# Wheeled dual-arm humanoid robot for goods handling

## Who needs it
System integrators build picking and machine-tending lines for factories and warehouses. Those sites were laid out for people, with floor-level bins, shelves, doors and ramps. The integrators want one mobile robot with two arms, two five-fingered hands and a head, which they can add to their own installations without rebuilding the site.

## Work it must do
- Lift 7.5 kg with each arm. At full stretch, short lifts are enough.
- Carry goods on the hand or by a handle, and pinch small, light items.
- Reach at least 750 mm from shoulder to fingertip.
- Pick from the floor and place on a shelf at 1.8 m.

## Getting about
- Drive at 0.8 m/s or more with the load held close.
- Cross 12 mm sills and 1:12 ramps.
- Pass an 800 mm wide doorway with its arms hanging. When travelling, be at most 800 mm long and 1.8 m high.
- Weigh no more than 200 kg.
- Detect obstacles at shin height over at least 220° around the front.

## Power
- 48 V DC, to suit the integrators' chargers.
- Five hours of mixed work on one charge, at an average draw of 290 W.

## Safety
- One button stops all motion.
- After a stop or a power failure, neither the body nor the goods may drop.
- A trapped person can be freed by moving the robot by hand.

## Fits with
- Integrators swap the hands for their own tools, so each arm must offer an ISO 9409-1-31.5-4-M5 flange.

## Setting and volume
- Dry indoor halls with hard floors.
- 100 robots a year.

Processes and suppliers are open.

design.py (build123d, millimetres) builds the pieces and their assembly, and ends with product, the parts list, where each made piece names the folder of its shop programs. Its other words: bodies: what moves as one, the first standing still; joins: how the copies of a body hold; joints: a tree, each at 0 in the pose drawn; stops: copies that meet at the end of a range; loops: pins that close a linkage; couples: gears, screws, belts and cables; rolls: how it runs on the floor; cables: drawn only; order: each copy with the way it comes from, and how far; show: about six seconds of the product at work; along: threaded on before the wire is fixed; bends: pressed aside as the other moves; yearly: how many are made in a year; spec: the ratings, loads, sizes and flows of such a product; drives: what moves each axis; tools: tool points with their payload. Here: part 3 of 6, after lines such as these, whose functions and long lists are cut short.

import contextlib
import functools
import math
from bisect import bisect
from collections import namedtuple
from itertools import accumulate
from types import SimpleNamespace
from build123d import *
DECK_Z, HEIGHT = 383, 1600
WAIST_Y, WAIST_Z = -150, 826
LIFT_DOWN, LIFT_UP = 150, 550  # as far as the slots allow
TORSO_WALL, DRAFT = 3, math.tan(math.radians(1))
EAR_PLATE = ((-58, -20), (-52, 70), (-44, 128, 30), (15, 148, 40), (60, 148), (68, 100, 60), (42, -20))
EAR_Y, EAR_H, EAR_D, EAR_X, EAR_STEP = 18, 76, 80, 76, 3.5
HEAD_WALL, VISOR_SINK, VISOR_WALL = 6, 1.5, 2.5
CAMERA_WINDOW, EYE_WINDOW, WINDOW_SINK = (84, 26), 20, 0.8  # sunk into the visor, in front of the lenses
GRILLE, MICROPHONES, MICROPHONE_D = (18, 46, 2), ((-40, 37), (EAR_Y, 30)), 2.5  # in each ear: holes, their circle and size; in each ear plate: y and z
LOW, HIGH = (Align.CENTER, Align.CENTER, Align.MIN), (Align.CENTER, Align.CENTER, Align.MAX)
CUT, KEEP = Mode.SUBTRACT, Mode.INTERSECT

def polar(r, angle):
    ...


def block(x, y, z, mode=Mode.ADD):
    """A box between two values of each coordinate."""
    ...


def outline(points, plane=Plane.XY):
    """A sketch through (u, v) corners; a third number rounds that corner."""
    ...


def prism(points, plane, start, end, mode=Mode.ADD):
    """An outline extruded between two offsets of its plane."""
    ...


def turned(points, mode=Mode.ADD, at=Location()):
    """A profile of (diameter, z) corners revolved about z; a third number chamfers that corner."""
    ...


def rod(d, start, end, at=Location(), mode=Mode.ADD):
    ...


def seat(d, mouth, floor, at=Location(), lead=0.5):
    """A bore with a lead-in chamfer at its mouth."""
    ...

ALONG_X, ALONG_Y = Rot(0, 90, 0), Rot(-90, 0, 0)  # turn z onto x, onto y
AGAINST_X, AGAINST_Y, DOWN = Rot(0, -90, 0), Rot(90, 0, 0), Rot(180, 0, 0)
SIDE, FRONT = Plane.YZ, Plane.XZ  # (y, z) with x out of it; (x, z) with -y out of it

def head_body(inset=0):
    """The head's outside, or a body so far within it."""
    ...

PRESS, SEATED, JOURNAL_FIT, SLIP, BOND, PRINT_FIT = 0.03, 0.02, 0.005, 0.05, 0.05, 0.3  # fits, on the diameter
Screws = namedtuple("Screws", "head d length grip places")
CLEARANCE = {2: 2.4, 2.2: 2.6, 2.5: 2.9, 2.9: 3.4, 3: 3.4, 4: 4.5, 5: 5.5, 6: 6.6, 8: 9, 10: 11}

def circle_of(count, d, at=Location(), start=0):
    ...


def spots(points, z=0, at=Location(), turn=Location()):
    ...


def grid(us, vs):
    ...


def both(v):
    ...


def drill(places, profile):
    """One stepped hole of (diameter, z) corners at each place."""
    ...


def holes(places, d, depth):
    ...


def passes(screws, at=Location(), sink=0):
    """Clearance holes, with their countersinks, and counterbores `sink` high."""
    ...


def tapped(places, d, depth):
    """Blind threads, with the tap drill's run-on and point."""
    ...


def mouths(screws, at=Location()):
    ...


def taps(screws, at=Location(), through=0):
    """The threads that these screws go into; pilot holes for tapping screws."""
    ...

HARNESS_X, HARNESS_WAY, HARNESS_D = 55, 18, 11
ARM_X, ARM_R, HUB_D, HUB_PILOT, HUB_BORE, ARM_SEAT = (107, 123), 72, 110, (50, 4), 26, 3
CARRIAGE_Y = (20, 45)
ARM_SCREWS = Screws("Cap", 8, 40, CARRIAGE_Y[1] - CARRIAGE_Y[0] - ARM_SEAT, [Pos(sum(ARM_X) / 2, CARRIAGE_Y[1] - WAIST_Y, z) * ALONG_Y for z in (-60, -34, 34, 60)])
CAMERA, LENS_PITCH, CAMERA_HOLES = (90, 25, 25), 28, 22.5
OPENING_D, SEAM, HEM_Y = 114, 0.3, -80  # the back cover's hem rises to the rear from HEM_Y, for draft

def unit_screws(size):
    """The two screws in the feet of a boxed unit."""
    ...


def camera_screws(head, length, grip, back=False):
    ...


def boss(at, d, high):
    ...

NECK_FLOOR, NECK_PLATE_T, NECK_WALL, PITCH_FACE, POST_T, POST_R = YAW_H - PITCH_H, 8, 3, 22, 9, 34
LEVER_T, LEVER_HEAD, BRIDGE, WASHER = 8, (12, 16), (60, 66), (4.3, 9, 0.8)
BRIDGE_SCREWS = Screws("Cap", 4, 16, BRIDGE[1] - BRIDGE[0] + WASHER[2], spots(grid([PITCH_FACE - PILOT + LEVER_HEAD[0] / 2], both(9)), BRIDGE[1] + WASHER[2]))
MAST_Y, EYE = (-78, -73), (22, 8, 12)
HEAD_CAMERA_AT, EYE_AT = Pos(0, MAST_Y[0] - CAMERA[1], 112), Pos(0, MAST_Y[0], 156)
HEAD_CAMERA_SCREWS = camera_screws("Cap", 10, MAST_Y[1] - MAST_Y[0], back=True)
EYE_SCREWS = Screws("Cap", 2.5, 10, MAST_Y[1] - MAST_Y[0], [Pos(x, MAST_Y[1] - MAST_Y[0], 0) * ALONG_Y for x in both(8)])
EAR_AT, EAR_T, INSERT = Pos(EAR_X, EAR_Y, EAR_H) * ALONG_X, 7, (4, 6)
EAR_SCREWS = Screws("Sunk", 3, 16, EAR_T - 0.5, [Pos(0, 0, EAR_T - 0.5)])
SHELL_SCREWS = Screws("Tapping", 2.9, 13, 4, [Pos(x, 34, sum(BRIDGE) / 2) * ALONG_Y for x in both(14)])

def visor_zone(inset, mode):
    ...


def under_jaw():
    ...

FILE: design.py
def make_head_frame():
    """Cheeks, chin and ear plates, joined inside by the bridge that carries the cameras."""
    with BuildPart() as frame:
        add(head_body())
        with BuildPart():
            add(head_body(-EAR_STEP))
            prism(EAR_PLATE, SIDE, -100, 100, KEEP)
        with BuildPart(mode=CUT):
            visor_zone(0, Mode.ADD)
            add(head_body(VISOR_SINK + VISOR_WALL + 0.2), mode=CUT)
        add(head_body(HEAD_WALL), mode=CUT)
        visor_zone(5, CUT)
        for way in (1, -1):
            at = Pos(way * EAR_X, EAR_Y, EAR_H) * Rot(0, way * 90, 0)
            turned([(0, -12), (12, -12), (12, -4), (EAR_D - 6, -4), (EAR_D - 6, -14), (EAR_D, -14), (EAR_D, 0), (0, 0)], at=at)
            rod(EAR_D + 1, 0, 20, at, CUT)
            drill([at], [(INSERT[0], 0), (INSERT[0], -INSERT[1]), (CLEARANCE[EAR_SCREWS.d], -INSERT[1]), (CLEARANCE[EAR_SCREWS.d], -12)])
        with BuildPart(mode=CUT):
            visor_zone(0, Mode.ADD)
            add(head_body(VISOR_SINK + VISOR_WALL + 0.2), mode=CUT)
        prism([(-30, MAST_Y[0]), (30, MAST_Y[0]), (EAR_X - 3, -12), (EAR_X - 3, 30), (-EAR_X + 3, 30), (-EAR_X + 3, -12)], Plane.XY, *BRIDGE)
        prism([(-30, BRIDGE[1]), (30, BRIDGE[1]), (30, 124, 10), (14, 166, 6), (-14, 166, 6), (-30, 124, 10)], FRONT, -MAST_Y[1], -MAST_Y[0])
        prism([(MAST_Y[1], BRIDGE[1]), (-20, BRIDGE[1]), (MAST_Y[1], 140)], SIDE, -2, 2)
        rod(12, *BRIDGE, Pos(PITCH_FACE + LEVER_T + 8, 0, 0), CUT)
        with Locations(*mouths(SHELL_SCREWS)):
            Cylinder(4, 13, align=HIGH)
        under_jaw()
        for y, z in MICROPHONES:
            rod(MICROPHONE_D, -100, 100, Pos(0, y, z) * ALONG_X, CUT)
        passes(BRIDGE_SCREWS)
        passes(HEAD_CAMERA_SCREWS, HEAD_CAMERA_AT)
        passes(EYE_SCREWS, EYE_AT)
        taps(SHELL_SCREWS)
    return frame.part


def black_shell(front, back):
    add(head_body(VISOR_SINK))
    add(head_body(VISOR_SINK + VISOR_WALL), mode=CUT)
    visor_zone(0, KEEP)
    block(both(100), (front, back), both(250), KEEP)


def make_visor():
    """A closed, tinted shield through which the cameras look."""
    with BuildPart() as visor:
        black_shell(-130, -SEAM / 2)
        with BuildPart(mode=CUT):
            with BuildSketch(FRONT.offset(-MAST_Y[0])):
                with Locations((0, HEAD_CAMERA_AT.position.Z)):
                    SlotOverall(*CAMERA_WINDOW)
                with Locations((0, EYE_AT.position.Z)):
                    Circle(EYE_WINDOW / 2)
            extrude(amount=60)
            add(head_body(VISOR_SINK + WINDOW_SINK), mode=CUT)
    return visor.part


def make_head_shell():
    with BuildPart() as shell:
        black_shell(SEAM / 2, 130)
        under_jaw()
        with BuildPart():
            with Locations(*mouths(SHELL_SCREWS)):
                Cylinder(5, 70, align=LOW)
            add(head_body(VISOR_SINK + 1), mode=KEEP)
        passes(SHELL_SCREWS, sink=70)
    return shell.part


def make_ear():
    with BuildPart() as ear:
        turned([(0, 0), (EAR_D - 1, 0, 0.3), (EAR_D - 1, EAR_T - 4), (EAR_D - 13, EAR_T), (25, EAR_T), (24, EAR_T - 0.5), (0, EAR_T - 0.5)])
        passes(EAR_SCREWS)
        holes(circle_of(*GRILLE[:2], Pos(0, 0, EAR_T)), GRILLE[2], EAR_T)
    return ear.part


def make_insert():
    with BuildPart() as insert:
        rod(INSERT[0], -INSERT[1], 0)
        rod(EAR_SCREWS.d, -INSERT[1], 0, mode=CUT)
    return insert.part


def make_eye_camera():
    side, deep, lens = EYE
    with BuildPart() as camera:
        block(both(side / 2), (-deep, 0), both(side / 2 - 3))
        turned([(0, deep), (lens, deep), (lens, 15, 1), (lens - 4, 15), (0, 16)], at=AGAINST_Y)
        holes(mouths(EYE_SCREWS), EYE_SCREWS.d, 6.5)
    return camera.part


# ================================================================ column and lift
SHEET, BEND_R, DECK_T, TOP_T = 2, 2, 4, 10
TOP_Z = DECK_Z - DECK_T  # the base's top plate
COLUMN_FRONT, COLUMN_REAR, COLUMN_FACE, COLUMN_X, BEVEL_Y, RETURN_X, CAP_BEVEL = -4, 309, 139, 178, 38, 150, 10
COVER_TOP, SLOT_X, SLOT_W, SLOT_Z = HEIGHT - CAP_BEVEL, sum(ARM_X) / 2, 24, (582, 1479)
FOOT_WALL, FLARE = 3, ((0, 56), (19, 56, 4), (92, 11, 110), (165, 1.5))  # the foot: height over the deck, and how far it stands out
RAIL, BLOCK, BLOCK_Z = (20, 17.5, 60), (44, 30, 77.5), 85  # size 20: width, height, pitch of screws; width, height, length
RAIL_X, RAIL_Z, CARRIAGE_X, CARRIAGE_H = 74, (540, 1520), 128, 125
SPINE_X, SPINE_Y, LEG_W, WEB_T, SPINE_TOP = 85, (CARRIAGE_Y[1] + BLOCK[1], 145), 22, 12, 1531
HEAD_PLATE_T, GUSSET_T, BAR, BAR_Y = 15, 12, (172, 10, 24), COLUMN_REAR - 2 * SHEET
SCREW_D, LEAD, SCREW_Z, SUPPORT = 20, 10, (600, 1492), (70, 48, 28)  # BK15 and BF15: width, height, height of the axis
SCREW_Y = SPINE_Y[1] - WEB_T - SUPPORT[2]
JOURNAL, FIXED_L, FLOATING_L, DRIVE_END = 15, 27, 20, 12
CRANK_HEX, CRANK_PLUG = (8, 12), (20, 0, 2)  # the hexagon on the screw's top end, by which the braked lift is wound: across flats, length; the plug over it in the cap: hole, bore, wall
SEAT_SKIM, WEB_WINDOW = 0.5, (50, 160)  # the supports' seats are milled so deep into the web, in the rails' set-up; the window through which nut and screw are greased
# A second brake holds the screw itself, should the belt fail: 3 N m against the 1.1 N m of the loaded body.
LIFT_BRAKE, BRAKE_END, BRAKE_BLOCK = (52, 32, 44), 10, 16  # diameter, length, bolt circle; the screw's lower end; the height of the block that holds the brake
LIFT_BRAKE_AT = Pos(0, SCREW_Y, SCREW_Z[0] - FLOATING_L - 6 - BRAKE_BLOCK)
LIFT_BRAKE_SCREWS = Screws("Cap", 4, 25, BRAKE_BLOCK, circle_of(4, LIFT_BRAKE[2], Pos(0, 0, BRAKE_BLOCK), 45))
WEB_SEAT_X, WEB_SEAT_R, WEB_SEATS = 47, 12, ((LIFT_BRAKE_AT.position.Z - 5, SCREW_Z[0] + 5), (SCREW_Z[1] - 5, SCREW_Z[1] + FIXED_L + 5))
BRAKE_LEAD = (40, 500, 10)  # the hole in the web for its lead: x, z, diameter
BRAKE_BLOCK_SCREWS = Screws("Cap", 6, 25, WEB_T, [Pos(x, SUPPORT[2] + WEB_T, BRAKE_BLOCK / 2) * ALONG_Y for x in both(27)])
NUT, NUT_Z, BRACKET = (36, 58, 44, 10, 47), WAIST_Z - 20, (70, 40)  # body, flange, flats, flange's thickness, bolt circle; bracket's width and height
TEETH, BELT_PITCH, BELT_TEETH, BELT_W, PULLEY_HUB, PULLEY_L = 30, 5, 70, 15, 8, 28  # HTD 5M
PULLEY_R, PULLEY_Z = TEETH * BELT_PITCH / (2 * math.pi), SPINE_TOP + HEAD_PLATE_T + 1
BELT_SPAN = (BELT_TEETH - TEETH) * BELT_PITCH / 2
MOTOR, MOTOR_AT = (80, 160, 70, 19), Pos(0, SCREW_Y + BELT_SPAN, SPINE_TOP)  # flange, length, pilot, shaft
BUFFER, BUFFER_X, LEDGE_T = (20, 30), 45, 16
LEDGE_Z = WAIST_Z - CARRIAGE_H - LIFT_DOWN - BUFFER[1]
BUFFERS_AT = [Pos(x, sum(CARRIAGE_Y) / 2, z) * turn for z, turn in ((LEDGE_Z, Location()), (SPINE_TOP, DOWN)) for x in both(BUFFER_X)]
RAIL_SCREWS = Screws("Cap", 5, 20, 9, [Pos(0, -9, z) * AGAINST_Y for z in range(RAIL_Z[0] + 10, RAIL_Z[1], RAIL[2])])
RAILS_AT = [Pos(x, SPINE_Y[0], 0) for x in both(RAIL_X)]
BLOCKS_AT = [at * Pos(0, 0, WAIST_Z + z) for at in RAILS_AT for z in both(BLOCK_Z)]
BLOCK_SCREWS = Screws("Cap", 5, 20, 15, [Pos(x, -BLOCK[1] - 15, z) * AGAINST_Y for x, z in grid(both(16), both(18))])
SCREW_AT = Pos(0, SCREW_Y, 0)
FIXED_SCREWS = Screws("Cap", 5, 40, 30, [Pos(x, SUPPORT[2] - 30, SCREW_Z[1] + FIXED_L / 2 + z) * AGAINST_Y for x, z in grid(both(27), both(7.5))])
FLOATING_SCREWS = FIXED_SCREWS._replace(places=[Pos(x, SUPPORT[2] - 30, SCREW_Z[0] - FLOATING_L / 2) * AGAINST_Y for x in both(27)])
NUT_SCREWS = Screws("Cap", 6, 25, NUT[3], [Rot(0, 0, a) * Pos(NUT[4] / 2, 0, NUT_Z - NUT[3]) * DOWN for a in (0, 45, 135, 180, 225, 315)])
BRACKET_SCREWS = Screws("Cap", 8, 30, 15, [Pos(x, CARRIAGE_Y[1] - 15, WAIST_Z + z) * AGAINST_Y for x, z in grid(both(22), both(10))])
FOOT_SCREWS = Screws("Cap", 10, 35, TOP_T, spots(grid(both(RAIL_X), (SPINE_Y[0] + 14, SPINE_Y[1] - 14)), TOP_Z - TOP_T, turn=DOWN))
HEAD_PLATE_SCREWS = Screws("Cap", 8, 30, HEAD_PLATE_T, spots(grid(both(RAIL_X), (SPINE_Y[0] + 14, SPINE_Y[1] - 14)), SPINE_TOP + HEAD_PLATE_T))
MOTOR_SCREWS = Screws("Cap", 6, 25, HEAD_PLATE_T, circle_of(4, 90, Pos(0, 0, HEAD_PLATE_T), 45))
GUSSET_SCREWS = Screws("Cap", 8, 25, GUSSET_T, [Pos(SPINE_X + GUSSET_T, y, TOP_Z + z) * ALONG_X for y, z in ((SPINE_Y[0] + 35, 50), (SPINE_Y[0] + 35, 140), (SPINE_Y[0] + 35, 230), (SPINE_Y[0] + 35, 320))])
HEEL_SCREWS = Screws("Cap", 6, 25, TOP_T, spots(grid([SPINE_X + GUSSET_T / 2], (190, 230, 270)), TOP_Z - TOP_T, turn=DOWN))
LEDGE_SCREWS = Screws("Cap", 6, 65, SPINE_Y[0] - CARRIAGE_Y[0] - 4, [Pos(x, CARRIAGE_Y[0] + 4, LEDGE_Z - LEDGE_T / 2) * AGAINST_Y for x in both(RAIL_X)])
BARS_AT = [Pos(0, BAR_Y, z) for z in (DECK_Z + 22, SPINE_TOP + HEAD_PLATE_T / 2)]
BAR_SCREWS = Screws("Sunk", 5, 20, BAR[1], [Pos(x, 0, 0) * ALONG_Y for x in both(SPINE_X + GUSSET_T / 2)])
RETURN_X_MID = (RETURN_X + COLUMN_X) / 2 - 2
RETURN_SCREWS = Screws("Button", 4, 12, SHEET, [Pos(x, SHEET, 0) * ALONG_Y for x in both(RETURN_X_MID)])
DOOR_SCREWS = Screws("Button", 4, 8, 2 * SHEET, [Pos(x, COLUMN_REAR, z) * ALONG_Y for x, z in grid(both(RETURN_X_MID), range(470, 1500, 250))])
CLINCH = (5.4, 7.9, 0.9, 2)  # M4: hole, body, shank, height
FLARE_SCREWS = Screws("Tapping", 2.9, 13, SHEET, [Pos(x, COLUMN_FRONT + SHEET, DECK_Z + z) * ALONG_Y for x, z in grid((*both(115), *both(45)), [78])])
LID_SCREWS = Screws("Tapping", 2.9, 13, SHEET, [Pos(x, COLUMN_REAR, COVER_TOP - 8) * ALONG_Y for x in both(120)])
BLOCK_END = round(BLOCK_Z + BLOCK[2] / 2)  # at each end of the travel a rail block half covers an inductive switch, without touching it
SWITCH, SWITCHES_AT = (8, 30, 18), [Pos(-SPINE_X, SPINE_Y[0] - 3, z) for z in (WAIST_Z - BLOCK_END - LIFT_DOWN, WAIST_Z + BLOCK_END + LIFT_UP)]
SWITCH_SCREWS = Screws("Cap", 3, 12, SWITCH[0], [Pos(-SWITCH[0], y, 0) * AGAINST_X for y in (14, 24)])
CLIP, CLIP_SCREWS = (HARNESS_D, 10, 12), Screws("Button", 4, 10, 2, [Pos(0, 0, 2)])  # a cable clip: bore, width, the cable's distance from the screw
CLIP_EYE = (CLIP[2], 0, CLIP[0] / 2 + 1)
HARNESS_CLIPS = [Plane((SPINE_X, SPINE_Y[1] - 25, z), (0, 1, 0), (1, 0, 0)).location for z in (800, 1030)]
MOTOR_CLIPS, LEAD_CLIPS = ([Plane((way * RAIL_X, SPINE_Y[1], z), (-way, 0, 0), (0, 1, 0)).location for z in (780, 1030, 1280)] for way in (1, -1))
CLIPS_AT = HARNESS_CLIPS + MOTOR_CLIPS + LEAD_CLIPS
STOP_AT, RELEASE_AT, WAIST_RELEASE_AT = (Pos(0, COLUMN_REAR, z) * ALONG_Y for z in (1350, 1270, 1210))
# Units that sit in a panel: thread, collar, height in front, depth behind.
STOP_BUTTON, MAIN_SWITCH, CHARGE_SOCKET, SONAR, RELEASE_BUTTON = (22, 29.5, 11, 47), (22, 40, 4, 45), (24, 32, 3, 30), (18, 24, 2, 35), (22, 29.5, 9, 40)


def bent_sheet(points, start, end, radius=BEND_R):
    """A sheet whose outside runs through the points and bends to the left, standing between two heights."""
    path = [Vector(p) for p in points]
    lefts = [Vector(-(b - a).Y, (b - a).X).normalized() for a, b in zip(path, path[1:])]
    inner = [p + (m + n) * (SHEET / (1 + m.dot(n))) for p, m, n in zip(path, [lefts[0], *lefts], [*lefts, lefts[-1]])]
    corners = [(p.X, p.Y, *[r] * (0 < k < len(path) - 1)) for line, r in ((path, radius + SHEET), (inner[::-1], radius)) for k, p in enumerate(line)]
    prism(corners, Plane.XY, start, end)


def column_plan(inset=0, rear=COLUMN_REAR, radius=BEND_R + SHEET):
    half = [(COLUMN_FACE - 0.43 * inset, COLUMN_FRONT + inset, radius), (COLUMN_X - inset, BEVEL_Y + 0.4 * inset, radius), (COLUMN_X - inset, rear - inset, radius)]
    return [*half, *[(-x, y, r) for x, y, r in half[::-1]]]


def make_column_front():
    back = COLUMN_REAR - SHEET
    half = [(COLUMN_FACE, COLUMN_FRONT), (COLUMN_X, BEVEL_Y), (COLUMN_X, back), (RETURN_X, back)]
    with BuildPart() as cover:
        bent_sheet([*[(-x, y) for x, y in half[::-1]], *half], DECK_Z, COVER_TOP)
        with BuildSketch(FRONT):
            with Locations(*grid(both(SLOT_X), [sum(SLOT_Z) / 2])):
                SlotOverall(SLOT_Z[1] - SLOT_Z[0], SLOT_W, rotation=90)
        extrude(amount=10, both=True, mode=CUT)
        holes(DOOR_SCREWS.places, CLINCH[0], 2 * SHEET)
        passes(FLARE_SCREWS)
        for at in BARS_AT:
            passes(RETURN_SCREWS, at)
    return cover.part


def make_column_back():
    with BuildPart() as cover:
        prism([(x, z, 2) for x, z in ((2 - COLUMN_X, DECK_Z), (COLUMN_X - 2, DECK_Z), (COLUMN_X - 2, COVER_TOP), (2 - COLUMN_X, COVER_TOP))], FRONT, -COLUMN_REAR, SHEET - COLUMN_REAR)
        holes(DOOR_SCREWS.places, CLEARANCE[DOOR_SCREWS.d], SHEET)
        holes([at * p * Pos(0, 0, SHEET) for at in BARS_AT for p in RETURN_SCREWS.places], 9, SHEET)
        holes([STOP_AT, RELEASE_AT, WAIST_RELEASE_AT], STOP_BUTTON[0] + 0.3, SHEET)
        passes(LID_SCREWS)
    return cover.part


def make_column_cap():
    wall = SHEET + 0.3
    with BuildPart() as cap:
        loft([outline(column_plan(inset), Plane.XY.offset(z)) for inset, z in ((0, COVER_TOP), (0, COVER_TOP + 1), (CAP_BEVEL - 1, HEIGHT))], ruled=True)
        prism(column_plan(wall, COLUMN_REAR - SHEET), Plane.XY, COVER_TOP - 12, COVER_TOP)
        prism(column_plan(wall + 2.5, COLUMN_REAR - SHEET), Plane.XY, COVER_TOP - 12, COVER_TOP, CUT)
        loft([outline(column_plan(inset, COLUMN_REAR - SHEET), Plane.XY.offset(z)) for inset, z in ((wall + 2.5, COVER_TOP), (wall + 9.5, HEIGHT - 3))], ruled=True, mode=CUT)
        for x in (-60, 60):
            block((x - 1, x + 1), (COLUMN_FRONT + 4, COLUMN_REAR - 6), (COVER_TOP - 2, HEIGHT - 5))
            block((x - 1, x + 1), (COLUMN_FRONT + 9, COLUMN_REAR - 9), (HEIGHT - 5, HEIGHT - 2))
        with Locations(*mouths(LID_SCREWS)):
            Box(10, 8, 15, align=HIGH)
        taps(LID_SCREWS)
        hole = CRANK_PLUG[0]
        drill([Pos(0, SCREW_Y, HEIGHT)], [(hole + 4, 0), (hole + 4, -1), (hole, -1), (hole, -4)])  # over the screw's hexagon
    return cap.part


def foot_body(inset=0):
    """The flare, or the room that lies so far within it."""
    back, end = COLUMN_FRONT + inset, COLUMN_X - inset
    profile = [(back, DECK_Z + inset), (back - FLARE[0][1], DECK_Z + inset + DRAFT * FLARE[0][1]), *[(back - out, DECK_Z + z - 0.3 * inset, *r) for z, out, *r in FLARE[1:]], (back, DECK_Z + FLARE[-1][0] + 0.1)]
    with BuildPart() as body:
        prism(profile, SIDE, -COLUMN_FACE, COLUMN_FACE)
        for way in (1, -1):
            bevel = Vector(way * (COLUMN_X - COLUMN_FACE), BEVEL_Y - COLUMN_FRONT, 0)
            extrude(outline(profile, SIDE.offset(way * COLUMN_FACE)), amount=bevel.length, dir=bevel)
        prism([(way * (end + DRAFT * y), BEVEL_Y + y) for way, y in ((1, -110), (1, 10), (-1, 10), (-1, -110))], Plane.XY, 0, HEIGHT, KEEP)
    return body.part


def make_column_foot():
    """The flare, a moulding of its own that ends 1.5 thick"""
    shell, room = foot_body(), foot_body(FOOT_WALL)
    with BuildPart() as foot:
        for mouth in mouths(FLARE_SCREWS):
            boss(mouth * DOWN, 6, 25)
        add(shell, mode=KEEP)
        with BuildPart():
            add(shell)
            add(room, mode=CUT)
        taps(FLARE_SCREWS)
    return foot.part


def make_slot_brush():
    """A strip brush with its adhesive back; x = 0 is the slot's middle."""
    with BuildPart() as brush:
        block(both(SLOT_W / 2 + 7), (0, 1), (SLOT_Z[0] - 5, SLOT_Z[1] + 5))
        block(both((ARM_X[1] - ARM_X[0]) / 2 + 0.1), (0, 1), (WAIST_Z - ARM_R - 0.1, WAIST_Z + ARM_R + 0.1), CUT)  # the bristles part round the arm
    return brush.part


def spine_section():
    front, inner, web = SPINE_Y[0], SPINE_X - LEG_W, SPINE_Y[1] - WEB_T - SEAT_SKIM
    half = [(inner, web, 6), (inner, front), (SPINE_X, front), (SPINE_X, SPINE_Y[1], 2)]
    return [*half, *[(-x, *rest) for x, *rest in half[::-1]]]

def make_spine():
    with BuildPart() as spine:
        prism(spine_section(), Plane.XY, TOP_Z, SPINE_TOP)
        for low, high in WEB_SEATS:
            prism([(way * WEB_SEAT_X, z, WEB_SEAT_R) for way, z in ((-1, low), (1, low), (1, high), (-1, high))], FRONT, WEB_T - SPINE_Y[1], -SCREW_Y, CUT)
        with BuildSketch(FRONT.offset(-SPINE_Y[1])):
            with Locations((0, WAIST_Z)):
                SlotOverall(*WEB_WINDOW[::-1], rotation=90)
        extrude(amount=WEB_T + SEAT_SKIM, mode=CUT)
        passes(BRAKE_BLOCK_SCREWS, LIFT_BRAKE_AT)
        holes([Pos(BRAKE_LEAD[0], SPINE_Y[1], BRAKE_LEAD[1]) * ALONG_Y], BRAKE_LEAD[2], WEB_T + SEAT_SKIM)
        for at in RAILS_AT:
            taps(RAIL_SCREWS, at)
        for screws in (FIXED_SCREWS, FLOATING_SCREWS):
            taps(screws, SCREW_AT, through=WEB_T)
        for screws in (FOOT_SCREWS, HEAD_PLATE_SCREWS, LEDGE_SCREWS):
            taps(screws)
        for turn in (Location(), Pos(0, 2 * GUSSET_SCREWS.places[0].position.Y, 0) * Rot(0, 0, 180)):
            taps(GUSSET_SCREWS, turn, through=LEG_W)
        for at in SWITCHES_AT:
            taps(SWITCH_SCREWS, at)
        for at in CLIPS_AT:
            taps(CLIP_SCREWS, at)
    return spine.part


def make_gusset():
    """Drawn about its middle plane."""
    at, heel = Pos(-SPINE_X - GUSSET_T / 2, 0, 0), BAR_Y - BAR[1]
    with BuildPart() as gusset:
        prism([(SPINE_Y[0] + 10, TOP_Z), (heel, TOP_Z), (heel, TOP_Z + 55, 10), (SPINE_Y[1], TOP_Z + 345, 10), (SPINE_Y[0] + 10, TOP_Z + 345, 10)], SIDE, -GUSSET_T / 2, GUSSET_T / 2)
        prism([(SPINE_Y[1] + 5, TOP_Z + 45, 12), (heel - 45, TOP_Z + 45, 12), (SPINE_Y[1] + 5, TOP_Z + 240, 12)], SIDE, -GUSSET_T, GUSSET_T, CUT)
        z = SWITCHES_AT[0].position.Z
        prism([(SPINE_Y[0], z - 12), (SPINE_Y[0] + 38, z - 12, 9), (SPINE_Y[0] + 38, z + 12, 9), (SPINE_Y[0], z + 12)], SIDE, -GUSSET_T, GUSSET_T, CUT)  # for the lower switch
        passes(GUSSET_SCREWS, at)
        taps(HEEL_SCREWS, at)
        taps(BAR_SCREWS._replace(places=BAR_SCREWS.places[1:]), at * BARS_AT[0])
    return gusset.part


def make_head_plate():
    top, edge = SPINE_TOP + HEAD_PLATE_T, SPINE_X + GUSSET_T + 3
    with BuildPart() as plate:
        prism([(x, y, 6) for x, y in ((-edge, CARRIAGE_Y[0]), (edge, CARRIAGE_Y[0]), (edge, BAR_Y - BAR[1]), (-edge, BAR_Y - BAR[1]))], Plane.XY, SPINE_TOP, top)
        with BuildSketch(Plane(MOTOR_AT)):  # the motor slides to tighten the belt
            SlotCenterToCenter(4, MOTOR[2] + 0.2, rotation=90)
            with PolarLocations(45, 4, 45, rotate=False):
                SlotCenterToCenter(4, CLEARANCE[MOTOR_SCREWS.d], rotation=90)
        extrude(amount=HEAD_PLATE_T, mode=CUT)
        rod(30, SPINE_TOP, top, SCREW_AT, CUT)
        passes(HEAD_PLATE_SCREWS)
        holes(BUFFERS_AT[2:], 6, HEAD_PLATE_T)
        taps(BAR_SCREWS, BARS_AT[1])
    return plate.part


def make_cover_bar():
    with BuildPart() as bar:
        block(both(BAR[0]), (-BAR[1], 0), both(BAR[2] / 2))
        passes(BAR_SCREWS)
        taps(RETURN_SCREWS, through=BAR[1])
    return bar.part


def make_buffer_ledge():
    with BuildPart() as ledge:
        block(both(SPINE_X), (CARRIAGE_Y[0] + 4, SPINE_Y[0]), (LEDGE_Z - LEDGE_T, LEDGE_Z))
        passes(LEDGE_SCREWS)
        holes(BUFFERS_AT[:2], 6, LEDGE_T)
    return ledge.part


def make_buffer():
    with BuildPart() as buffer:
        turned([(0, -12), (6, -12, 0.5), (6, 0), (BUFFER[0], 0), (BUFFER[0], BUFFER[1], 2), (0, BUFFER[1])])
    return buffer.part


def rail_section(play):
    x, waist, top = RAIL[0] / 2 + play, 7.3 + play, RAIL[1] + play
    half = [(x, 0), (x, -5), (waist, -7.5), (waist, -11), (x, -13.5), (x, -top)]
    return [*half, *[(-u, v) for u, v in half[::-1]]]


def make_rail():
    with BuildPart() as rail:
        prism(rail_section(0), Plane.XY, *RAIL_Z)
        passes(RAIL_SCREWS, sink=9)
    return rail.part


def make_rail_block():
    with BuildPart() as runner:
        block(both(BLOCK[0] / 2), (-BLOCK[1], -4.6), both(BLOCK[2] / 2))
        prism(rail_section(0.05), Plane.XY, -50, 50, CUT)
        holes(mouths(BLOCK_SCREWS), BLOCK_SCREWS.d, 6)
        rod(5, -BLOCK[0] / 2 - 3, BLOCK[0] / 2 + 3, Pos(0, -23, BLOCK[2] / 2 - 5) * ALONG_X)  # side grease nipples
    return runner.part


def make_carriage():
    with BuildPart() as plate:
        half = [(100, -CARRIAGE_H, 8), (100, -84, 10), (CARRIAGE_X, -84, 6), (CARRIAGE_X, 84, 6), (100, 84, 10), (100, CARRIAGE_H, 8)]
        prism([(way * x, WAIST_Z + way * z, r) for way in (1, -1) for x, z, r in half], FRONT, -CARRIAGE_Y[1], -CARRIAGE_Y[0])
        for way, turn in zip((1, -1), (Location(), Rot(0, 180, 0))):
            block((way * (ARM_X[0] - SLIP), way * (ARM_X[1] + SLIP)), (CARRIAGE_Y[0], CARRIAGE_Y[0] + ARM_SEAT), (WAIST_Z - 90, WAIST_Z + 90), CUT)
            prism([(x, WAIST_Z + way * z, 12) for x, z in ((-40, 36), (40, 36), (40, 100), (-40, 100))], FRONT, -CARRIAGE_Y[1], -CARRIAGE_Y[0], CUT)
            passes(ARM_SCREWS, Pos(0, WAIST_Y, WAIST_Z) * turn)
        rod(14, *CARRIAGE_Y, Pos(sum(ARM_X) / 2, 0, WAIST_Z) * ALONG_Y, CUT)  # the harness
        for at in BLOCKS_AT:
            passes(BLOCK_SCREWS, at, sink=11)
        passes(BRACKET_SCREWS, sink=11)
    return plate.part


def make_nut_bracket():
    x, back = BRACKET[0] / 2, SCREW_Y + 23
    with BuildPart() as bracket:
        prism([(-x, CARRIAGE_Y[1]), (x, CARRIAGE_Y[1]), (x, back, 10), (-x, back, 10)], Plane.XY, NUT_Z, NUT_Z + BRACKET[1])
        seat(NUT[0] + SLIP, NUT_Z, NUT_Z + BRACKET[1], SCREW_AT)
        taps(NUT_SCREWS, SCREW_AT)
        taps(BRACKET_SCREWS)
    return bracket.part


def key(d, start, end, play=0, mode=Mode.ADD):
    """A DIN 6885 key, drawn as part of its shaft of d, or its way in the hub"""
    wide = 4 if d <= 12 else 6
    block((0, d / 2 + 0.4 * wide + play), both(wide / 2 + play / 2), (start, end), mode)


def make_ball_screw():
    """Its thread is drawn smooth"""
    low, high, end = *SCREW_Z, PULLEY_Z + PULLEY_L
    tip = LIFT_BRAKE_AT.position.Z - LIFT_BRAKE[1]
    with BuildPart() as screw:
        turned([(0, tip), (BRAKE_END + JOURNAL_FIT, tip, 0.5), (BRAKE_END + JOURNAL_FIT, low - FLOATING_L), (JOURNAL, low - FLOATING_L, 0.5), (JOURNAL, low),
                (SCREW_D, low), (SCREW_D, high), (JOURNAL, high), (JOURNAL, PULLEY_Z), (DRIVE_END, PULLEY_Z), (DRIVE_END, end, 0.5), (0, end)])
        key(DRIVE_END, PULLEY_Z + 1, end - 2)
        key(BRAKE_END, tip + 2, tip + 20)
        with BuildSketch(Plane.XY.offset(end)):
            RegularPolygon(CRANK_HEX[0] / 2, 6, major_radius=False)
        extrude(amount=CRANK_HEX[1])
    return screw.part


def make_brake_block():
    """z = 0 is the face that the screw's brake hangs from."""
    x, back = SUPPORT[0] / 2, SUPPORT[2]
    with BuildPart() as holder:
        prism([(-x, -26, 10), (x, -26, 10), (x, back), (-x, back)], Plane.XY, 0, BRAKE_BLOCK)
        rod(18, 0, BRAKE_BLOCK, mode=CUT)
        passes(LIFT_BRAKE_SCREWS)
        taps(BRAKE_BLOCK_SCREWS)
    return holder.part


def make_lift_brake():
    d, long, _ = LIFT_BRAKE
    with BuildPart() as brake:
        turned([(20.1, 0), (d, 0, 0.5), (d, -long, 1), (20.1, -long), (20.1, 8 - long), (36.1, 8 - long), (36.1, 12 - long), (20.1, 12 - long)])
        holes(mouths(LIFT_BRAKE_SCREWS), LIFT_BRAKE_SCREWS.d, 12)
    return brake.part


def make_lift_brake_disc():
    """The disc and its keyed hub, as one"""
    long = LIFT_BRAKE[1]
    with BuildPart() as disc:
        turned([(BRAKE_END, 22 - long, 0.3), (20, 22 - long), (20, 11.9 - long), (36, 11.9 - long), (36, 8.1 - long), (20, 8.1 - long), (20, -long), (BRAKE_END, -long)])
        key(BRAKE_END, -long, 22 - long, 0.05, CUT)
    return disc.part


def make_ball_nut():
    body, flange, flats, thick, _ = NUT
    with BuildPart() as nut:
        turned([(SCREW_D + 0.1, NUT_Z - thick), (flange, NUT_Z - thick), (flange, NUT_Z), (body, NUT_Z), (body, NUT_Z + 46, 1), (SCREW_D + 0.1, NUT_Z + 46)])
        block(both(40), both(flats / 2), (0, HEIGHT), KEEP)
        rod(6, flats / 2, flats / 2 + 3, Pos(0, 0, NUT_Z - thick / 2) * ALONG_Y)  # low grease nipple
        passes(NUT_SCREWS)
    return nut.part


def screw_support(start, end, screws):
    with BuildPart() as support:
        wide, high, axis = SUPPORT
        prism([(-wide / 2, axis), (-wide / 2, axis - 30), (-20, axis - 30), (-20, axis - high, 3), (20, axis - high, 3), (20, axis - 30), (wide / 2, axis - 30), (wide / 2, axis)], Plane.XY, start, end)
        rod(JOURNAL + 6.1, start, end, mode=CUT)
        passes(screws)
    return support.part


def make_fixed_support():
    return screw_support(SCREW_Z[1], SCREW_Z[1] + FIXED_L, FIXED_SCREWS)


def make_floating_support():
    return screw_support(SCREW_Z[0] - FLOATING_L, SCREW_Z[0], FLOATING_SCREWS)


def make_fixed_support_sleeve():
    """The bearings' inner rings with their spacers and lock nut."""
    start, end = SCREW_Z[1], SCREW_Z[1] + FIXED_L + 0.1
    with BuildPart() as sleeve:
        turned([(JOURNAL, start), (JOURNAL + 6, start), (JOURNAL + 6, end), (26, end), (26, end + 8, 1), (JOURNAL, end + 8)])
    return sleeve.part


def make_floating_support_sleeve():
    with BuildPart() as sleeve:
        rod(JOURNAL + 6, SCREW_Z[0] - FLOATING_L, SCREW_Z[0])
        rod(JOURNAL, SCREW_Z[0] - FLOATING_L, SCREW_Z[0], mode=CUT)
    return sleeve.part


def make_lift_motor():
    side, long, pilot, shaft = MOTOR
    with BuildPart() as motor:
        with BuildSketch():
            RectangleRounded(side, side, 6)
        extrude(amount=-12)
        with BuildSketch():
            RegularPolygon(side / 2, 8, major_radius=False)
        extrude(amount=-long)
        rod(pilot, 0, 3)
        rod(shaft + 0.1, -60, 3, mode=CUT)
        block((side / 2, side / 2 + 12), both(14), (-long + 20, -long + 60))  # plugs
        holes(mouths(MOTOR_SCREWS), MOTOR_SCREWS.d, 12)
    return motor.part


def make_lift_motor_shaft():
    start = PULLEY_Z - SPINE_TOP
    with BuildPart() as shaft:
        rod(MOTOR[3], -60, start + PULLEY_L - 4)
        key(MOTOR[3], start + 1, start + PULLEY_L - 6)
    return shaft.part


def make_pulley(bore):
    tips = PULLEY_R - 0.6
    with BuildPart() as pulley:
        turned([(bore, 0), (33, 0), (33, PULLEY_HUB), (51, PULLEY_HUB), (51, PULLEY_HUB + 1.5), (2 * tips, PULLEY_HUB + 1.5), (2 * tips, PULLEY_L - 1.5), (51, PULLEY_L - 1.5), (51, PULLEY_L), (bore, PULLEY_L)])
        with BuildSketch(Plane.XY.offset(PULLEY_HUB + 1.5)):
            with PolarLocations(tips, TEETH):
                SlotOverall(4.4, 3.2)
        extrude(amount=PULLEY_L - PULLEY_HUB - 3, mode=CUT)
        key(bore, 0, PULLEY_L, 0.05, CUT)
        rod(5, 0, 17, Pos(0, 0, PULLEY_HUB / 2) * ALONG_Y, CUT)
    return pulley.part


def make_set_screw():
    with BuildPart() as screw:
        turned([(0, 0), (5, 0), (5, -6, 0.6), (0, -6)])
        with BuildSketch():
            RegularPolygon(1.25, 6, major_radius=False)
        extrude(amount=-2.5, mode=CUT)
    return screw.part


def make_belt():
    land = PULLEY_R - 0.58
    with BuildPart() as belt:
        with BuildSketch():
            with Locations((0, BELT_SPAN / 2)):
                SlotCenterToCenter(BELT_SPAN, 2 * (PULLEY_R + 1.2), rotation=90)
                SlotCenterToCenter(BELT_SPAN, 2 * land, rotation=90, mode=CUT)
            runs = grid(both(land - 0.3), [BELT_PITCH * k for k in range(1, round(BELT_SPAN / BELT_PITCH))])
            wraps = [(way * x, y0 + way * y) for way, y0 in ((1, BELT_SPAN), (-1, 0)) for x, y in (polar(land - 0.3, 360 * k / TEETH) for k in range(TEETH // 2 + 1))]
            with Locations(*runs, *wraps):
                Circle(1.35)
        extrude(amount=BELT_W / 2, both=True)
    return belt.part


def make_limit_switch():
    with BuildPart() as switch:
        block((-SWITCH[0], 0), (0, SWITCH[1]), both(SWITCH[2] / 2))
        passes(SWITCH_SCREWS)
    return switch.part


def make_cable_clip():
    bore, wide, reach = CLIP
    eye = Pos(CLIP_EYE) * ALONG_Y
    with BuildPart() as clip:
        block((-5, reach), both(wide / 2), (0, CLIP_SCREWS.grip))
        rod(bore + 2, -wide / 2, wide / 2, eye)
        rod(bore, -wide / 2, wide / 2, eye, CUT)
        passes(CLIP_SCREWS)
    return clip.part


def make_clinch_nut():
    hole, body, shank, high = CLINCH
    with BuildPart() as nut:
        turned([(4, -shank), (hole, -shank), (hole, 0), (body, 0), (body, high), (4, high)])
    return nut.part


def make_panel_unit(unit):
    """z = 0 is the panel's front."""
    thread, collar, front, deep = unit
    with BuildPart() as body:
        turned([(0, -deep), (thread - 3, -deep, 1), (thread - 3, -13), (thread, -13), (thread, 0), (collar, 0), (collar, front, 1), (0, front)])
        if unit is STOP_BUTTON:
            turned([(0, front), (20, front), (20, 20), (40, 20), (40, 32, 2), (24, 38), (0, 39)])
        elif unit is MAIN_SWITCH:
            block(both(4), both(collar / 2 - 2), (front, front + 8))
        else:
            rod(thread - 4, front - 1, front, mode=CUT)
    return body.part


def make_panel_nut(unit):
    with BuildPart() as nut:
        with BuildSketch(Plane.XY.offset(-SHEET)):
            RegularPolygon(unit[0] / 2 + 3, 6, major_radius=False)
            Circle(unit[0] / 2, mode=CUT)
        extrude(amount=-5)
    return nut.part


# ================================================================ base, drawn where it stands
BASE_X, BASE_R, BASE_FRONT, BASE_LEAN, BASE_REAR, BASE_HEM = 241, 42, -352, 4.5, 345, 98
APRON_FRONT, APRON_LEAN, GAP_Z, GAP_Y, GAP_NOSE = -364, -8, (149, 197), -118, (50, -283)
FLOOR_Z, POST, DOOR_X = (137, 147), 30, 150
PORT, PORT_Z, NOTCH = (84, 20), 209, (66, -284)  # the camera's window; the lidar's notch in the apron
STRIP_Z, STRIP_POINT, STRIPS = (164, 186), 9, {"Long lens": [(0, 263)], "Chevron lens": [(-39, -12), (-81, -54)]}
LIGHT_BAR = (6, (-90, 272), (159, 191))
LIDAR_AT, LIDAR = Pos(0, -316, FLOOR_Z[1]), (38, 40, 56, 46)  # head and its height, flange, body
LIDAR_SCREWS = Screws("Button", 3, 8, 2, spots(grid(both(22), both(22)), 2))
BASE_CAMERA_AT, BASE_CAMERA_SCREWS = Pos(0, -334, GAP_Z[1] + SHEET + CAMERA[2] / 2), camera_screws("Button", 6, SHEET)
APRON_SCREWS = Screws("Cap", 5, 10, SHEET, spots([(way * x, y) for x, y in ((28, -263), (120, -200), (190, -139)) for way in (1, -1)], GAP_Z[0]))
POSTS = [(0, -225), *grid(both(205), [-90]), *grid(both(125), [110]), *grid(both(DOOR_X), [BASE_REAR - SHEET - POST / 2])]
POST_FOOT_SCREWS = Screws("Sunk", 8, 25, FLOOR_Z[1] - FLOOR_Z[0], spots(POSTS, FLOOR_Z[0], turn=DOWN))
POST_HEAD_SCREWS = Screws("Sunk", 8, 25, TOP_T, spots(POSTS, TOP_Z))
POST_HOLES = grid(both(7.5), (195, 300))  # across each post, for the shell, the door and the battery
SHELL_BACK_SCREWS, BASE_DOOR_SCREWS = (Screws("Button", 5, 12, SHEET, [Pos(way * (DOOR_X + x), BASE_REAR, z) * ALONG_Y for x, z in POST_HOLES if x * side > 0 for way in (1, -1)]) for side in (1, -1))
DECK_OPENING = (RETURN_X - 5, 14, BAR_Y - 8)
DECK_SCREWS = Screws("Sunk", 4, 12, DECK_T, spots(grid(both(162), (70, 270)), DECK_Z))  # inside the column
STRIP_SCREWS = DECK_SCREWS._replace(places=spots(grid(both(100), [BASE_REAR - 18]), DECK_Z))  # behind the column
BATTERY, BATTERY_Y = (200, 270, 170), 40
BATTERY_SCREWS = Screws("Cap", 5, 14, 3, [Pos(way * (POSTS[4][0] + x), POSTS[4][1] + POST / 2 + 3, z) * ALONG_Y for x, z in POST_HOLES if x < 0 for way in (1, -1)])
DOOR_UNITS = [(name, Pos(x, BASE_REAR, z) * ALONG_Y) for name, x, z in (("Main switch", -90, 342), ("Charge socket", 90, 342), ("Sonar", -90, 118), ("Sonar", 90, 118))]
# Boxed units on the floor: size and places
DRIVER, CONTROLLER, CONVERTER, CONTACTOR, RELAY, FUSE, FUSE_BLOCK, RESISTOR = (76, 55, 40), (140, 80, 45), (80, 60, 40), (40, 40, 58), (70, 23, 100), (50, 25, 28), (56, 36, 35), (66, 44, 48)
FLOOR_UNITS = {"Servo drive": (DRIVER, [(-104, -58, 0), (0, -58, 0), (104, -58, 0)]), "Base controller": (CONTROLLER, [(0, -140, 0)]), "Converter": (CONVERTER, [(-90, 5, 0)]),
               "Contactor": (CONTACTOR, [(62, 5, 0), (128, 5, 0)]), "Fuse block": (FUSE_BLOCK, [(128, -122, 0)]),
               "Safety relay": (RELAY, [(-131, -116, 0)]), "Fuse": (FUSE, [(-205, 148, 90)]), "Brake resistor": (RESISTOR, [(210, 148, 90)])}
UNITS_AT = {name: [Pos(x, y, FLOOR_Z[1]) * Rot(0, 0, a) for x, y, a in places] for name, (_, places) in FLOOR_UNITS.items()}

# ---- wheels
WHEEL_X, WHEEL_Y, WHEEL_D, WHEEL_W, RIM_D, TREADS = 192, 20, 170, 50, 130, 24
WHEEL_AT = Pos(0, WHEEL_Y, WHEEL_D / 2) * ALONG_X
# On each side one rocker carries the drive wheel and the rear castor, so that the wheel always bears two thirds of the pivot's load: 420 N with its own weight.
SWING_X, PIVOT_Y, PIVOT_Z, PIVOT_D, PIVOT_L, SWING, DROOP = (138, 154), 100, 62, 16, 35, 5, 7
SWING_MID, PIVOT_AT = sum(SWING_X) / 2, Pos(0, PIVOT_Y, PIVOT_Z) * ALONG_X
BUSH_D, BUSH_L, BUSH_FLANGE, BUSH_END_PLAY = 18, 8, (24, 1), 0.4  # a flanged bush from each side, whose flanges keep the rocker off the clevis
CLEVIS_T, CLEVIS_Y, CLEVIS_ROOF, CLEVIS_GAP = 9, (108, 144), FLOOR_Z[0] - 6, SWING_X[1] - SWING_X[0] + 2 * BUSH_FLANGE[1] + BUSH_END_PLAY
PIN_LOCKS = [Pos(x, PIVOT_Y, PIVOT_Z - PIVOT_D / 2) * DOWN for x in both((CLEVIS_GAP + CLEVIS_T) / 2)]  # where set screws bear on the pivot pin
GEARMOTOR, OUTPUT_D, OUTPUT_X = (88, 132, 52), 44, 172  # diameter, length, pilot
GEARMOTOR_SCREWS = Screws("Button", 6, 25, SWING_X[1] - SWING_X[0], circle_of(4, 72, Pos(0, 0, SWING_X[1]), 45))
WHEEL_SCREWS = Screws("Cap", 6, 20, 10, circle_of(6, 31.5, Pos(0, 0, OUTPUT_X + 10)))
CLEVIS_SCREWS = Screws("Cap", 8, 20, 11, spots(grid([SWING_MID - 36, SWING_MID + 36], (CLEVIS_Y[0] + 10, CLEVIS_Y[1] - 9)), FLOOR_Z[0] - 11, turn=DOWN))
CASTOR_D, CASTOR_W, CASTOR_TRAIL, CASTOR_PLATE = 100, 32, 38, (100, 85, 3)
CASTOR_X, CASTOR_Y = 160, 255
CASTOR_TRAILS = {"front left": 100, "front right": -40, "rear left": -90, "rear right": -155}  # the way that each one points
PAD_AT = Pos(CASTOR_X, CASTOR_Y, 0)  # the rear castor's pad lies in a window of the floor plate
PAD_SCREWS = Screws("Sunk", 8, 25, FLOOR_Z[1] - FLOOR_Z[0], spots(grid([SWING_MID - CASTOR_X], (-23, 0, 23)), FLOOR_Z[0], turn=DOWN))
CASTOR_SCREWS = Screws("Cap", 8, 12, CASTOR_PLATE[2], spots(grid(both(40), both(30)), FLOOR_Z[0] - CASTOR_PLATE[2], turn=DOWN))
CASTOR_AXLE = Pos(CASTOR_TRAIL, 0, CASTOR_D / 2) * ALONG_Y
FLOOR_HOLES = [(0, -194), (0, -16)]  # for the cables of lidar and sonars, and of the wheels
MIRRORED = (Location(), Pos(-2 * SWING_MID, 0, 0))


def shell_front(z):
    return BASE_FRONT + (TOP_Z - z) * math.tan(math.radians(BASE_LEAN))


def apron_front(z):
    return APRON_FRONT + (BASE_HEM - z) * math.tan(math.radians(APRON_LEAN))


def base_wall(front, lean):
    """The sheet that runs round the base, with a leaning front."""
    for inset, mode in ((0, Mode.ADD), (SHEET, CUT)):
        shift = inset / math.cos(math.radians(lean))
        with BuildPart(mode=Mode.PRIVATE) as body:
            prism([(front(0) + shift, 0), (BASE_REAR - inset, 0), (BASE_REAR - inset, 450), (front(450) + shift, 450)], SIDE, inset - BASE_X, BASE_X - inset)
            fillet([e for e in body.edges() if 100 < e.center().Z < 350], BASE_R - inset)
        add(body.part, mode=mode)


def base_plan(front, inset, rear=BASE_REAR, back_r=BASE_R):
    x, r = BASE_X - inset, BASE_R - inset
    return [(-x, rear - inset, back_r - inset), (-x, front + inset, r), (x, front + inset, r), (x, rear - inset, back_r - inset)]


def lens_outline(start, end, play=0):
    """A stretch of the light strip, pointing forward."""
    low, high, tail = STRIP_Z[0] + play, STRIP_Z[1] - play, STRIP_POINT * (end - start < 50)
    return [(start + play, sum(STRIP_Z) / 2, 3), (start + STRIP_POINT + play, low, 2), (end - play, low, 1), *[(end - tail - play, sum(STRIP_Z) / 2, 3)] * bool(tail), (end - play, high, 1), (start + STRIP_POINT + play, high, 2)]


def make_base_shell():
    with BuildPart() as shell:
        base_wall(shell_front, BASE_LEAN)
        prism([(GAP_Y, BASE_HEM), (400, BASE_HEM), (400, TOP_Z), (-400, TOP_Z), (-400, GAP_Z[1]), (GAP_Y, GAP_Z[1])], SIDE, -300, 300, KEEP)
        block(both(DOOR_X), (300, 400), (0, 400), CUT)
        with BuildSketch(Plane((0, shell_front(PORT_Z), PORT_Z), (1, 0, 0), (0, *polar(-1, BASE_LEAN)))):
            SlotOverall(*PORT)
        extrude(amount=5, both=True, mode=CUT)
        for stretch in sum(STRIPS.values(), []):
            prism(lens_outline(*stretch), SIDE, -300, 300, CUT)
        passes(SHELL_BACK_SCREWS)
    return shell.part


def make_apron():
    with BuildPart() as apron:
        base_wall(apron_front, APRON_LEAN)
        block(both(300), (-400, GAP_Y), (BASE_HEM, GAP_Z[0]), KEEP)
    return apron.part


def gap_plate(front, behind, z):
    """A plate inside the wall, from the front to so far behind the V."""
    x, r = BASE_X - SHEET, BASE_R - SHEET
    slope = (GAP_Y - GAP_NOSE[1]) / (BASE_X - GAP_NOSE[0])
    half = [(x, front + SHEET + 0.1, r + 0.3), (x, GAP_Y), (x - behind / slope, GAP_Y), (GAP_NOSE[0] - 0.3 * behind, GAP_NOSE[1] + 0.75 * behind)]
    prism([*half, *[(-p[0], *p[1:]) for p in half[::-1]]], Plane.XY, z, z + SHEET)


def make_apron_top():
    with BuildPart() as top:
        gap_plate(apron_front(GAP_Z[0]), 36, FLOOR_Z[1])
        block(both(NOTCH[0] / 2), (-400, NOTCH[1]), GAP_Z[:1] + FLOOR_Z[1:], CUT)
        passes(APRON_SCREWS)
    return top.part


def make_gap_ceiling():
    with BuildPart() as ceiling:
        gap_plate(shell_front(GAP_Z[1]), 14, GAP_Z[1])
        passes(BASE_CAMERA_SCREWS, BASE_CAMERA_AT)
    return ceiling.part


def make_gap_wall():
    (x, y), end = GAP_NOSE, GAP_Y - 1.55
    with BuildPart() as wall:
        bent_sheet([(-BASE_X, end), (-x, y), (x, y), (BASE_X, end)], *GAP_Z)
    return wall.part


def make_base_door():
    x = DOOR_X - 0.5
    with BuildPart() as door:
        prism([(-x, BASE_HEM, 2), (x, BASE_HEM, 2), (x, TOP_Z - 0.5, 2), (-x, TOP_Z - 0.5, 2)], FRONT, -BASE_REAR, SHEET - BASE_REAR)
        passes(BASE_DOOR_SCREWS)
        for name, at in DOOR_UNITS:
            holes([at], PANEL_UNITS[name][0] + 0.3, SHEET)
        with BuildSketch(FRONT.offset(-BASE_REAR)):  # vents
            with Locations(*grid(range(-40, 41, 10), [342])):
                SlotOverall(36, 4, rotation=90)
        extrude(amount=SHEET, mode=CUT)
    return door.part


PANEL_UNITS = {"Stop button": STOP_BUTTON, "Main switch": MAIN_SWITCH, "Charge socket": CHARGE_SOCKET, "Sonar": SONAR, "Release button": RELEASE_BUTTON}


def make_lens(stretch):
    with BuildPart() as lens:
        prism(lens_outline(0, stretch[1] - stretch[0], 0.15), SIDE, -SHEET / 2, SHEET / 2)
    return lens.part


def make_long_lens():
    return make_lens(STRIPS["Long lens"][0])


def make_chevron_lens():
    return make_lens(STRIPS["Chevron lens"][0])


def make_light_bar():
    with BuildPart() as bar:
        block(both(LIGHT_BAR[0] / 2), *LIGHT_BAR[1:])
    return bar.part


def make_deck():
    """Forked round the column, so that it slides off forward and lays the electrics open."""
    x, front, _ = DECK_OPENING
    with BuildPart() as deck:
        prism(base_plan(BASE_FRONT, 0), Plane.XY, TOP_Z, DECK_Z)
        prism([(-x, front, 6), (x, front, 6), (x, BASE_REAR), (-x, BASE_REAR)], Plane.XY, TOP_Z, DECK_Z, CUT)
        passes(DECK_SCREWS)
    return deck.part


def make_deck_strip():
    """Closes the deck's fork behind the column"""
    x, _, front = DECK_OPENING
    with BuildPart() as strip:
        block(both(x - 0.4), (front, BASE_REAR), (TOP_Z, DECK_Z))
        passes(STRIP_SCREWS)
    return strip.part


def make_top_plate():
    low = TOP_Z - TOP_T
    with BuildPart() as plate:
        prism(base_plan(shell_front(low), SHEET + 0.5), Plane.XY, low, TOP_Z)
        for x, y in (((-170, -30), (-300, 25)), ((30, 170), (-300, 25)), ((-60, 60), (175, 280)), ((112, 142), (170, 260))):
            prism([(x[0], y[0], 12), (x[1], y[0], 12), (x[1], y[1], 12), (x[0], y[1], 12)], Plane.XY, low, TOP_Z, CUT)
        passes(POST_HEAD_SCREWS)
        passes(FOOT_SCREWS)
        for x in (0, -2 * SPINE_X - GUSSET_T):
            passes(HEEL_SCREWS, Pos(x, 0, 0))
        for screws in (DECK_SCREWS, STRIP_SCREWS):
            taps(screws, through=TOP_T)
    return plate.part


def make_floor_plate():
    thick = FLOOR_Z[1] - FLOOR_Z[0]
    with BuildPart() as floor:
        prism(base_plan(apron_front(FLOOR_Z[1]), SHEET + 1), Plane.XY, *FLOOR_Z)
        with BuildSketch(Plane.XY.offset(FLOOR_Z[0])):
            with Locations(*grid(both(WHEEL_X), [WHEEL_Y])):
                RectangleRounded(WHEEL_W + 10, 156, 8)
            with Locations(*FLOOR_HOLES):
                Circle(10)
        extrude(amount=thick, mode=CUT)
        (inner, outer), front, rear = (CASTOR_X + x for x in both(CASTOR_PLATE[0] / 2 + 4)), CASTOR_Y - 59, CASTOR_Y + 53
        window = [(inner, rear, 8), (inner, front, 8), (SWING_X[0] - 4, front, 4), (SWING_X[0] - 4, CLEVIS_Y[1] + 6, 4), (SWING_X[1] + 4, CLEVIS_Y[1] + 6, 4), (SWING_X[1] + 4, front, 4), (outer, front, 8), (outer, rear, 8)]
        for way in (1, -1):
            prism([(way * x, y, r) for x, y, r in window], Plane.XY, *FLOOR_Z, CUT)
        holes([LIDAR_AT], LIDAR[3] + 1, thick)
        passes(POST_FOOT_SCREWS)
        tapped_for = [(APRON_SCREWS, Location()), (LIDAR_SCREWS, LIDAR_AT), *[(CLEVIS_SCREWS, at) for at in MIRRORED], *[(CASTOR_SCREWS, Pos(x, -CASTOR_Y, 0)) for x in both(CASTOR_X)],
                      *[(unit_screws(size), at) for name, (size, _) in FLOOR_UNITS.items() for at in UNITS_AT[name]]]
        for screws, at in tapped_for:
            taps(screws, at, through=thick)
    return floor.part


def make_post():
    with BuildPart() as post:
        block(both(POST / 2), both(POST / 2), (FLOOR_Z[1], TOP_Z - TOP_T))
        tapped([Pos(0, 0, TOP_Z - TOP_T), Pos(0, 0, FLOOR_Z[1]) * DOWN], 8, 18)
        tapped([Pos(x, POST / 2, z) * ALONG_Y for x, z in POST_HOLES], 5, 13)
    return post.part


def make_battery():
    x, y, z = BATTERY
    ears = POSTS[4][1] + POST / 2
    with BuildPart() as battery:
        block(both(x / 2), (BATTERY_Y, BATTERY_Y + y), (FLOOR_Z[1], FLOOR_Z[1] + z))
        fillet(battery.edges().filter_by(Axis.Y), 6)
        block(both(POSTS[4][0]), (ears, ears + 3), (180, 312))
        block(both(50), (BATTERY_Y + y, BATTERY_Y + y + 22), (225, 240))  # handle
        block(both(40), (BATTERY_Y + y, BATTERY_Y + y + 14), (225, 240), CUT)
        block((-85, -45), (BATTERY_Y + y, BATTERY_Y + y + 12), (270, 295))  # socket
        passes(BATTERY_SCREWS)
    return battery.part


def make_lidar():
    head, high, flange, body = LIDAR
    with BuildPart() as lidar:
        turned([(0, -30), (body, -30, 1), (body, 0), (head, 0), (head, 8), (head - 3, high, 2), (0, high)])
        with BuildSketch():
            RectangleRounded(flange, flange, 4)
        extrude(amount=2)
        passes(LIDAR_SCREWS)
    return lidar.part


def lug(y, z, swing):
    """The point of the rocker that comes to y, z when its wheel has risen by that angle."""
    spot = Vector(y - PIVOT_Y, z - PIVOT_Z).rotate(Axis.Z, swing)
    return PIVOT_Y + spot.X, PIVOT_Z + spot.Y


def make_swing_arm():
    """The rocker, drawn about its middle plane. Its nose stops against the floor plate, its back against the clevis."""
    half, axle, at = (SWING_X[1] - SWING_X[0]) / 2, WHEEL_D / 2, Pos(-SWING_MID, 0, 0)
    knee, tail, top = CASTOR_Y - 51, CASTOR_Y + 36, FLOOR_Z[1] + 26
    with BuildPart() as arm:
        prism([(PIVOT_Y + 14, PIVOT_Z - 20, 20), (knee, FLOOR_Z[1] - 17, 10), (knee, FLOOR_Z[1], 8.5), (tail, FLOOR_Z[1]), (tail, top, 5), (knee - 2, top, 15), (CLEVIS_Y[1] + 20, CLEVIS_ROOF - 10, 10),
               lug(CLEVIS_Y[1] - 6, CLEVIS_ROOF, -DROOP), (PIVOT_Y, axle + 18, 20), (WHEEL_Y + 36, axle + 42, 20), lug(WHEEL_Y - 30, FLOOR_Z[0], SWING), (WHEEL_Y - 44, axle, 40), (WHEEL_Y - 38, PIVOT_Z - 20, 16)], SIDE, -half, half)
        rod(GEARMOTOR[2] + SLIP, -half, half, WHEEL_AT, CUT)
        for mouth in both(half):
            seat(BUSH_D, mouth, -mouth, PIVOT_AT)
        passes(GEARMOTOR_SCREWS, at * WHEEL_AT)
        taps(PAD_SCREWS, at * PAD_AT)
    return arm.part


def make_pivot_bush():
    """z = 0 lies under its flange."""
    wide, thick = BUSH_FLANGE
    with BuildPart() as bush:
        turned([(PIVOT_D + SLIP, thick - BUSH_L, 0.2), (BUSH_D, thick - BUSH_L, 0.5), (BUSH_D, 0), (wide, 0), (wide, thick), (PIVOT_D + SLIP, thick, 0.2)])
    return bush.part


def make_castor_pad():
    """On the rocker's tail"""
    with BuildPart() as pad:
        with BuildSketch(Plane.XY.offset(FLOOR_Z[0])):
            RectangleRounded(*CASTOR_PLATE[:2], 8)
        extrude(amount=PAD_SCREWS.grip)
        passes(PAD_SCREWS)
        taps(CASTOR_SCREWS, through=PAD_SCREWS.grip)
    return pad.part


def make_clevis():
    """Drawn about the swing arm's middle plane."""
    gap, at, foot = CLEVIS_GAP / 2, Pos(-SWING_MID, 0, 0), FLOOR_Z[0] - CLEVIS_SCREWS.grip
    with BuildPart() as clevis:
        block(both(46), CLEVIS_Y, (foot, FLOOR_Z[0]))
        prism([(PIVOT_Y - 16, FLOOR_Z[0]), (PIVOT_Y - 16, PIVOT_Z - 16, 12), (PIVOT_Y + 16, PIVOT_Z - 16, 12), (CLEVIS_Y[1], foot), (CLEVIS_Y[1], FLOOR_Z[0])], SIDE, -gap - CLEVIS_T, gap + CLEVIS_T)
        block(both(gap), (0, 200), (0, CLEVIS_ROOF), CUT)
        rod(PIVOT_D, -30, 30, PIVOT_AT, CUT)
        drill(PIN_LOCKS, [(5, 10), (5, -2)])
        passes(CLEVIS_SCREWS, at)
    return clevis.part


def make_gearmotor():
    """z is the distance from the robot's middle."""
    d, long, pilot = GEARMOTOR
    with BuildPart() as motor:
        turned([(0, SWING_X[0] - long), (d - 10, SWING_X[0] - long, 3), (d - 10, SWING_X[0] - 50), (d, SWING_X[0] - 50, 1), (d, SWING_X[0], 1), (pilot, SWING_X[0]), (pilot, OUTPUT_X - 4, 1),
                (OUTPUT_D + 0.1, OUTPUT_X - 4), (OUTPUT_D + 0.1, SWING_X[0] - 10), (0, SWING_X[0] - 10)])
        holes(mouths(GEARMOTOR_SCREWS), GEARMOTOR_SCREWS.d, 13)
    return motor.part


def make_gearmotor_flange():
    with BuildPart() as flange:
        turned([(0, SWING_X[0] - 10), (OUTPUT_D, SWING_X[0] - 10), (OUTPUT_D, OUTPUT_X, 0.5), (0, OUTPUT_X)])
        holes(mouths(WHEEL_SCREWS), WHEEL_SCREWS.d, 13)
    return flange.part


def make_wheel_hub():
    inner, outer, web, rim = WHEEL_X - WHEEL_W / 2, WHEEL_X + WHEEL_W / 2, OUTPUT_X + WHEEL_SCREWS.grip, RIM_D - 0.1
    with BuildPart() as hub:
        turned([(16, OUTPUT_X), (OUTPUT_D + SLIP, OUTPUT_X), (OUTPUT_D + SLIP, OUTPUT_X - 2.5, 0.5), (RIM_D - 14, OUTPUT_X - 2.5), (RIM_D - 14, inner, 1), (rim, inner, 1), (rim, outer, 1), (RIM_D - 12, outer, 1), (RIM_D - 16, web, 4), (16, web, 0.5)])
        holes(circle_of(6, 78, Pos(0, 0, web), 30), 20, 15)
        passes(WHEEL_SCREWS)
    return hub.part


def make_tyre():
    with BuildPart() as tyre:
        turned([(RIM_D, -WHEEL_W / 2), (WHEEL_D, -WHEEL_W / 2, 6), (WHEEL_D, WHEEL_W / 2, 6), (RIM_D, WHEEL_W / 2)])
        for way in (1, -1):
            with Locations(*[at * Pos(0, 0, way * 17) * Rot(way * 25, 0, 0) for at in circle_of(TREADS, WHEEL_D, start=180 / TREADS)]):
                Box(8, 5, 28, mode=CUT)
    return tyre.part


def make_castor_plate():
    long, wide, thick = CASTOR_PLATE
    with BuildPart() as plate:
        with BuildSketch(Plane.XY.offset(FLOOR_Z[0])):
            RectangleRounded(long, wide, 8)
        extrude(amount=-thick)
        turned([(0, FLOOR_Z[0] - thick), (62, FLOOR_Z[0] - thick), (62, 124), (12, 124), (12, 112), (24, 112), (24, 108, 1), (0, 108)])  # upper race and king pin
        passes(CASTOR_SCREWS)
    return plate.part

def make_castor_fork():
    """It trails along +x."""
    gap = CASTOR_W / 2 + 3
    with BuildPart() as fork:
        turned([(12.1, 123.95), (64, 123.95, 2), (64, 112.05), (12.1, 112.05)])
        for way in (1, -1):
            prism([(-22, 114), (CASTOR_TRAIL - 9, CASTOR_D / 2 - 16, 12), (CASTOR_TRAIL + 14, CASTOR_D / 2 - 6, 12), (CASTOR_TRAIL + 4, 88), (22, 114)], FRONT, way * gap, way * (gap + 3))
        turned([(0, -gap - 8), (16, -gap - 8, 1), (16, -gap + 2.9), (10, -gap + 2.9), (10, gap - 2.9), (16, gap - 2.9), (16, gap + 8, 1), (0, gap + 8)], at=CASTOR_AXLE)
    return fork.part


def make_castor_wheel():
    half = [(10.1, CASTOR_W / 2), (28, CASTOR_W / 2), (32, 6), (68, 6), (72, CASTOR_W / 2), (78, CASTOR_W / 2), (79, CASTOR_W / 2 - 1), (80, CASTOR_W / 2), (CASTOR_D, CASTOR_W / 2, 5)]
    with BuildPart() as wheel:
        turned([*half, *[(d, -z, *edge) for d, z, *edge in half[::-1]]])
    return wheel.part
